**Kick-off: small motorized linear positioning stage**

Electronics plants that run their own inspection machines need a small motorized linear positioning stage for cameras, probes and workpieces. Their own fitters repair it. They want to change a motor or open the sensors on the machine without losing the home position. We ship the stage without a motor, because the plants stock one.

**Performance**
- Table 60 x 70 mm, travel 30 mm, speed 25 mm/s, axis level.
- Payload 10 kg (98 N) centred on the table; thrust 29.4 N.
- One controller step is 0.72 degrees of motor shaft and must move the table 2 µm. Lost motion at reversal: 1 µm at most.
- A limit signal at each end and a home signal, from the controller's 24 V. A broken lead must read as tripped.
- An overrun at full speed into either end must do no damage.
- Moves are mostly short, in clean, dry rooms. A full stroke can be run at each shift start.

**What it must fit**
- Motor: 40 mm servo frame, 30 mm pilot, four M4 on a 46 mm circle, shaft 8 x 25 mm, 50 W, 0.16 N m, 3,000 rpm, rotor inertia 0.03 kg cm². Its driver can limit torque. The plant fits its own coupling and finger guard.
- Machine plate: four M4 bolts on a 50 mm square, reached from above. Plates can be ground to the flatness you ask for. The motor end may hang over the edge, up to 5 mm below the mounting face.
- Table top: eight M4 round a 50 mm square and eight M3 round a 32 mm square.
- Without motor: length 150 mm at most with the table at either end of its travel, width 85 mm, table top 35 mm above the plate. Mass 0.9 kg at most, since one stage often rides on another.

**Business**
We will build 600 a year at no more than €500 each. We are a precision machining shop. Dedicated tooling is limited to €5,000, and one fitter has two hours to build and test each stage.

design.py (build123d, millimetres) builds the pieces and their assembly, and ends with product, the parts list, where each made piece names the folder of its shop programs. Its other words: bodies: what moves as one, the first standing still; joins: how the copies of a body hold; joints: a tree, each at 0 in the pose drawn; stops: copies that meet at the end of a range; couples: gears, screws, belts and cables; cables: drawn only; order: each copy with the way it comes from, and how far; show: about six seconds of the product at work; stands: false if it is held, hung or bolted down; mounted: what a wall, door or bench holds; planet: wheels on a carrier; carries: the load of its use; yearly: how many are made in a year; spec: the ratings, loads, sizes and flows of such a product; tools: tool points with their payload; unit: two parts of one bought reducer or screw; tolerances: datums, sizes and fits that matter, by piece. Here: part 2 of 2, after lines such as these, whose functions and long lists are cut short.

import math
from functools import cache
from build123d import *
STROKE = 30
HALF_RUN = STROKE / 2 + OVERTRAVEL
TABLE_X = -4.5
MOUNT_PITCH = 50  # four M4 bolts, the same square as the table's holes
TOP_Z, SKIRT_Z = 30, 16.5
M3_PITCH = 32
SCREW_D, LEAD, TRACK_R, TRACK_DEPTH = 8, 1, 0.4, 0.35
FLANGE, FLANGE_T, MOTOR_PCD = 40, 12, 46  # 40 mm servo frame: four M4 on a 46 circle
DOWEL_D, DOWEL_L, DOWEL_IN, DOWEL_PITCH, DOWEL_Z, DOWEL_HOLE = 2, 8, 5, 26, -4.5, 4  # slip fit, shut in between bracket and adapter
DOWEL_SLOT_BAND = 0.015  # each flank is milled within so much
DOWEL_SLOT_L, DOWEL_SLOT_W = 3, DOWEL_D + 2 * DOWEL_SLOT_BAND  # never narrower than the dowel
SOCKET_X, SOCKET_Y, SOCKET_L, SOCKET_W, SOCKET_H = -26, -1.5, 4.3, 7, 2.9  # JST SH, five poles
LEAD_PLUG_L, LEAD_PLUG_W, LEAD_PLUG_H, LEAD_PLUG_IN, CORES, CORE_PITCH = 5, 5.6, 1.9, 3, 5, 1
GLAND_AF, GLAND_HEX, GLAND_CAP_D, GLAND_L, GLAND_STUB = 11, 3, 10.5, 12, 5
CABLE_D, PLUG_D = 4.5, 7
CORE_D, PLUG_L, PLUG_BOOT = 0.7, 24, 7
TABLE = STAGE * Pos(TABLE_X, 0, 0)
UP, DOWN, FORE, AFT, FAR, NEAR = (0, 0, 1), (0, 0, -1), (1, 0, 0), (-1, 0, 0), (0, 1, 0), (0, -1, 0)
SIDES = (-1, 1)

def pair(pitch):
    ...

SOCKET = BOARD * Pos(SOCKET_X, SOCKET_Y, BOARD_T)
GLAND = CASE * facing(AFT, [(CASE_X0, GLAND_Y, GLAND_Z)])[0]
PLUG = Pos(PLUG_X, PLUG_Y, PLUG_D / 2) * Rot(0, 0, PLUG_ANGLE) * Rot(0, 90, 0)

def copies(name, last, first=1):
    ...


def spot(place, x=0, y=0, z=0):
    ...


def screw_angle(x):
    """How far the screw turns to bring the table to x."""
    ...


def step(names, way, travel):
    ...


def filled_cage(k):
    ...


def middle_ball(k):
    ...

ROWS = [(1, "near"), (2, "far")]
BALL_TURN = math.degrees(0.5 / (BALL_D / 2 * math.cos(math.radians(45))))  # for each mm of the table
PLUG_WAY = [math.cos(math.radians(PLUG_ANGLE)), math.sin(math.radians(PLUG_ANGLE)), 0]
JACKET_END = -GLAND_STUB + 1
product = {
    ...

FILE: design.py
    "stops": [{"joint": "X", "at": side * HALF_RUN - TABLE_X, "between": ["Buffer-1", name]} for side, name in zip(SIDES, ("Bearing bracket-1", "Base-1"))],
    "couples": [
        {"follows": "X", "drive": "screw", "ratio": -LEAD / 360, "between": ["Ball nut-1", "Ball screw-1"], "unit": True},
        # The balls roll between rail and skirt, so each cage goes half as far as the table.
        *[{"follows": f"{row} cage", "drive": "X", "ratio": 0.5, "between": [middle_ball(k), "Table-1"], "friction": True, "planet": True} for k, row in ROWS],
        *[{"follows": f"{row} ball", "drive": "X", "ratio": -SIDES[k - 1] * BALL_TURN, "between": [middle_ball(k), "Base-1"], "friction": True, "planet": True} for k, row in ROWS],
    ],
    "tolerances": {"Motor adapter": {"features": [{"at": [-DOWEL_HOLE / 2, DOWEL_PITCH / 2, DOWEL_Z + z], "place": DOWEL_SLOT_BAND} for z in pair(DOWEL_SLOT_W)]}},
    "tools": [{"on": "Table-1", "at": spot(TABLE, z=TOP_Z), "payload_kg": 10}],
    "carries": [{"on": ["Table-1"], "newtons": 98}],
    # Sensor supply: 5 to 24 V DC, 15 mA, from the host's controller through the cable plug, the cable and the board socket.
    # Five cores, each on the same pin of board socket and cable plug: 5 brown supply, 4 blue ground, 3 black plus limit, 2 white home,
    # 1 grey minus limit (motor end). An output conducts while its beam is free, so a broken lead reads as tripped.
    # Motor, encoder, driver and emergency stop belong to the host machine and have their own cables.
    "cables": [
        {"d": CABLE_D, "finish": "#2b3566 rubber", "through": [
            ["base", spot(GLAND, z=JACKET_END), AFT], ["base", spot(GLAND, z=GLAND_L), AFT],
            ["base", [-58, 32, 9.5], AFT], ["base", [-70, 34, 9.5], [-1, 0.2, 0]], ["base", [-82, 35.5, 9.5], [-1, 0.1, 0]], ["base", [-117, 37.5, 4], [-1, 0, -0.1]],
            ["base", [-135, 32, 3], [-0.8, -0.6, 0]], ["base", [-144, 14, CABLE_D / 2], NEAR], ["base", [-139, 1, CABLE_D / 2], [1, -1, 0]], ["base", [-125, -5, CABLE_D / 2], FORE],
            ["base", [-99, 7, CABLE_D / 2], [1, 1, 0]],
            ["base", spot(PLUG), PLUG_WAY]]},
        *[{"d": CORE_D, "finish": f"{colour} plastic", "through": [
            ["base", spot(GLAND, (k - 2) * CORE_D, 0, JACKET_END), FORE],
            ["base", spot(SOCKET, LEAD_PLUG_IN - LEAD_PLUG_L, (k - 2) * CORE_PITCH, SOCKET_H / 2), FORE]]}
          for k, colour in enumerate(("brown", "blue", "black", "white", "grey"))],
    ],
    # Every screw and the locknut go in with a removable threadlocker
    "order": [
        {"put": ["Base-1"]},
        *[entry for k, row in ROWS for entry in (
            {"group": f"{row} row", "steps": [{"put": filled_cage(k)[:1]}, step(filled_cage(k)[1:], NEAR, 5)]},
            step([f"@{row} row"], (0, SIDES[k - 1], 0), 15))],
        # Each greased row is laid with its middle ball at the rail's free end; the table takes it along by half its own way, so no ball skids
        step(["Table-1"], FORE, 80),
        step([*copies("End screw", 2), *copies("End screw", 6, 5)], AFT, 12),
        step([*copies("End screw", 4, 3), *copies("End screw", 8, 7)], FORE, 12),
        {"group": "screw unit", "steps": [
            {"put": ["Ball screw-1", "Ball nut-1"]},
            step(["Nut block-1"], AFT, 55),
            step(copies("Nut screw", 2), FORE, 35),
            step(["Buffer-1"], DOWN, 10)]},
        {"group": "drive", "steps": [
            {"put": ["Bearing bracket-1"]},
            *[step([f"Bearing outer ring-{k}", f"Bearing inner ring-{k}"], FORE, 15) for k in (1, 2)],
            step(["Bearing retainer-1"], FORE, 10),
            step(copies("Retainer screw", 4), FORE, 12),
            step(["@screw unit"], FORE, 30),
            step(["Spacer-1"], AFT, 25),
            # A key in the screw's free end holds it while the locknut is tightened
            step(["Locknut-1"], AFT, 25),
            step(["Set pad-1"], UP, 10),
            step(["Set screw-1"], UP, 10)]},
        # The drive slides into the channel until its shoulder meets the base
        step(["@drive"], AFT, 80),
        step(copies("Bracket screw", 4), DOWN, 15),
        # With the nut run up to the bracket, the table screws and then, from the open end, the nut screws are drawn tight
        step(copies("Table screw", 2), UP, 12),
        step(copies("Dowel", 2), AFT, 10),
        step(["Motor adapter-1"], AFT, 10),
        step(copies("Adapter screw", 2), AFT, 40),
        step(["Sensor flag-1"], FAR, 10),
        step(copies("Flag screw", 2), FAR, 10),
        {"group": "board", "steps": [
            {"put": ["Sensor board-1"]},
            step([*copies("Photo-interrupter", 3), "Board socket-1"], NEAR, 10),
            step(["Lead plug-1"], AFT, 8)]},
        # The cable is passed through the gland before its cores go into the lead plug
        {"group": "sensor unit", "steps": [
            {"put": ["Sensor case-1"]},
            step(["Cable gland-1"], AFT, 10),
            step(["@board"], FAR, 12),
            step(copies("Board screw", 2), FAR, 12),
            step(["Sensor lid-1"], FAR, 5),
            step(copies("Lid screw", 2), FAR, 10)]},
        step(["@sensor unit"], FAR, 12),
        step(copies("Case screw", 2), FAR, 20),
        step(["Label-1"], NEAR, 5),
        step(["Cable plug-1"], FAR, 10),
    ],
    "show": [
        {"move": {"screw": screw_angle(STROKE / 2)}, "seconds": 1.4},
        {"move": {"screw": screw_angle(-STROKE / 2)}, "seconds": 1.8},
        *[{"move": {"screw": screw_angle(x)}, "seconds": 0.6} for x in (-STROKE / 4, 0, STROKE / 4)],
        {"move": {"screw": 0}, "seconds": 1},
    ],
    # Bolted on a riser or at the edge of a plate, so that the flange hangs free
    "stands": False,
    "mounted": ["Base-1"],
    "spec": {
        "grams": 780,
        "volts": 24,
        "mates": [["Motor adapter-1", f"PCD {MOTOR_PCD}"], ["Base-1", f"holes {MOUNT_PITCH}"], ["Table-1", f"holes {MOUNT_PITCH}"], ["Table-1", f"holes {M3_PITCH}"]],
        "loads": [{"on": "Table-1", "newtons": 98, "way": DOWN, "at": spot(TABLE, z=TOP_Z)}, {"joint": "X", "newtons": 29.4}],
        # The user's motor turns the screw
        "work": [{"drive": "screw", "by": "motor", "out": "X", "travel": STROKE, "newtons": 29.4, "rated": 160}],
    },
}
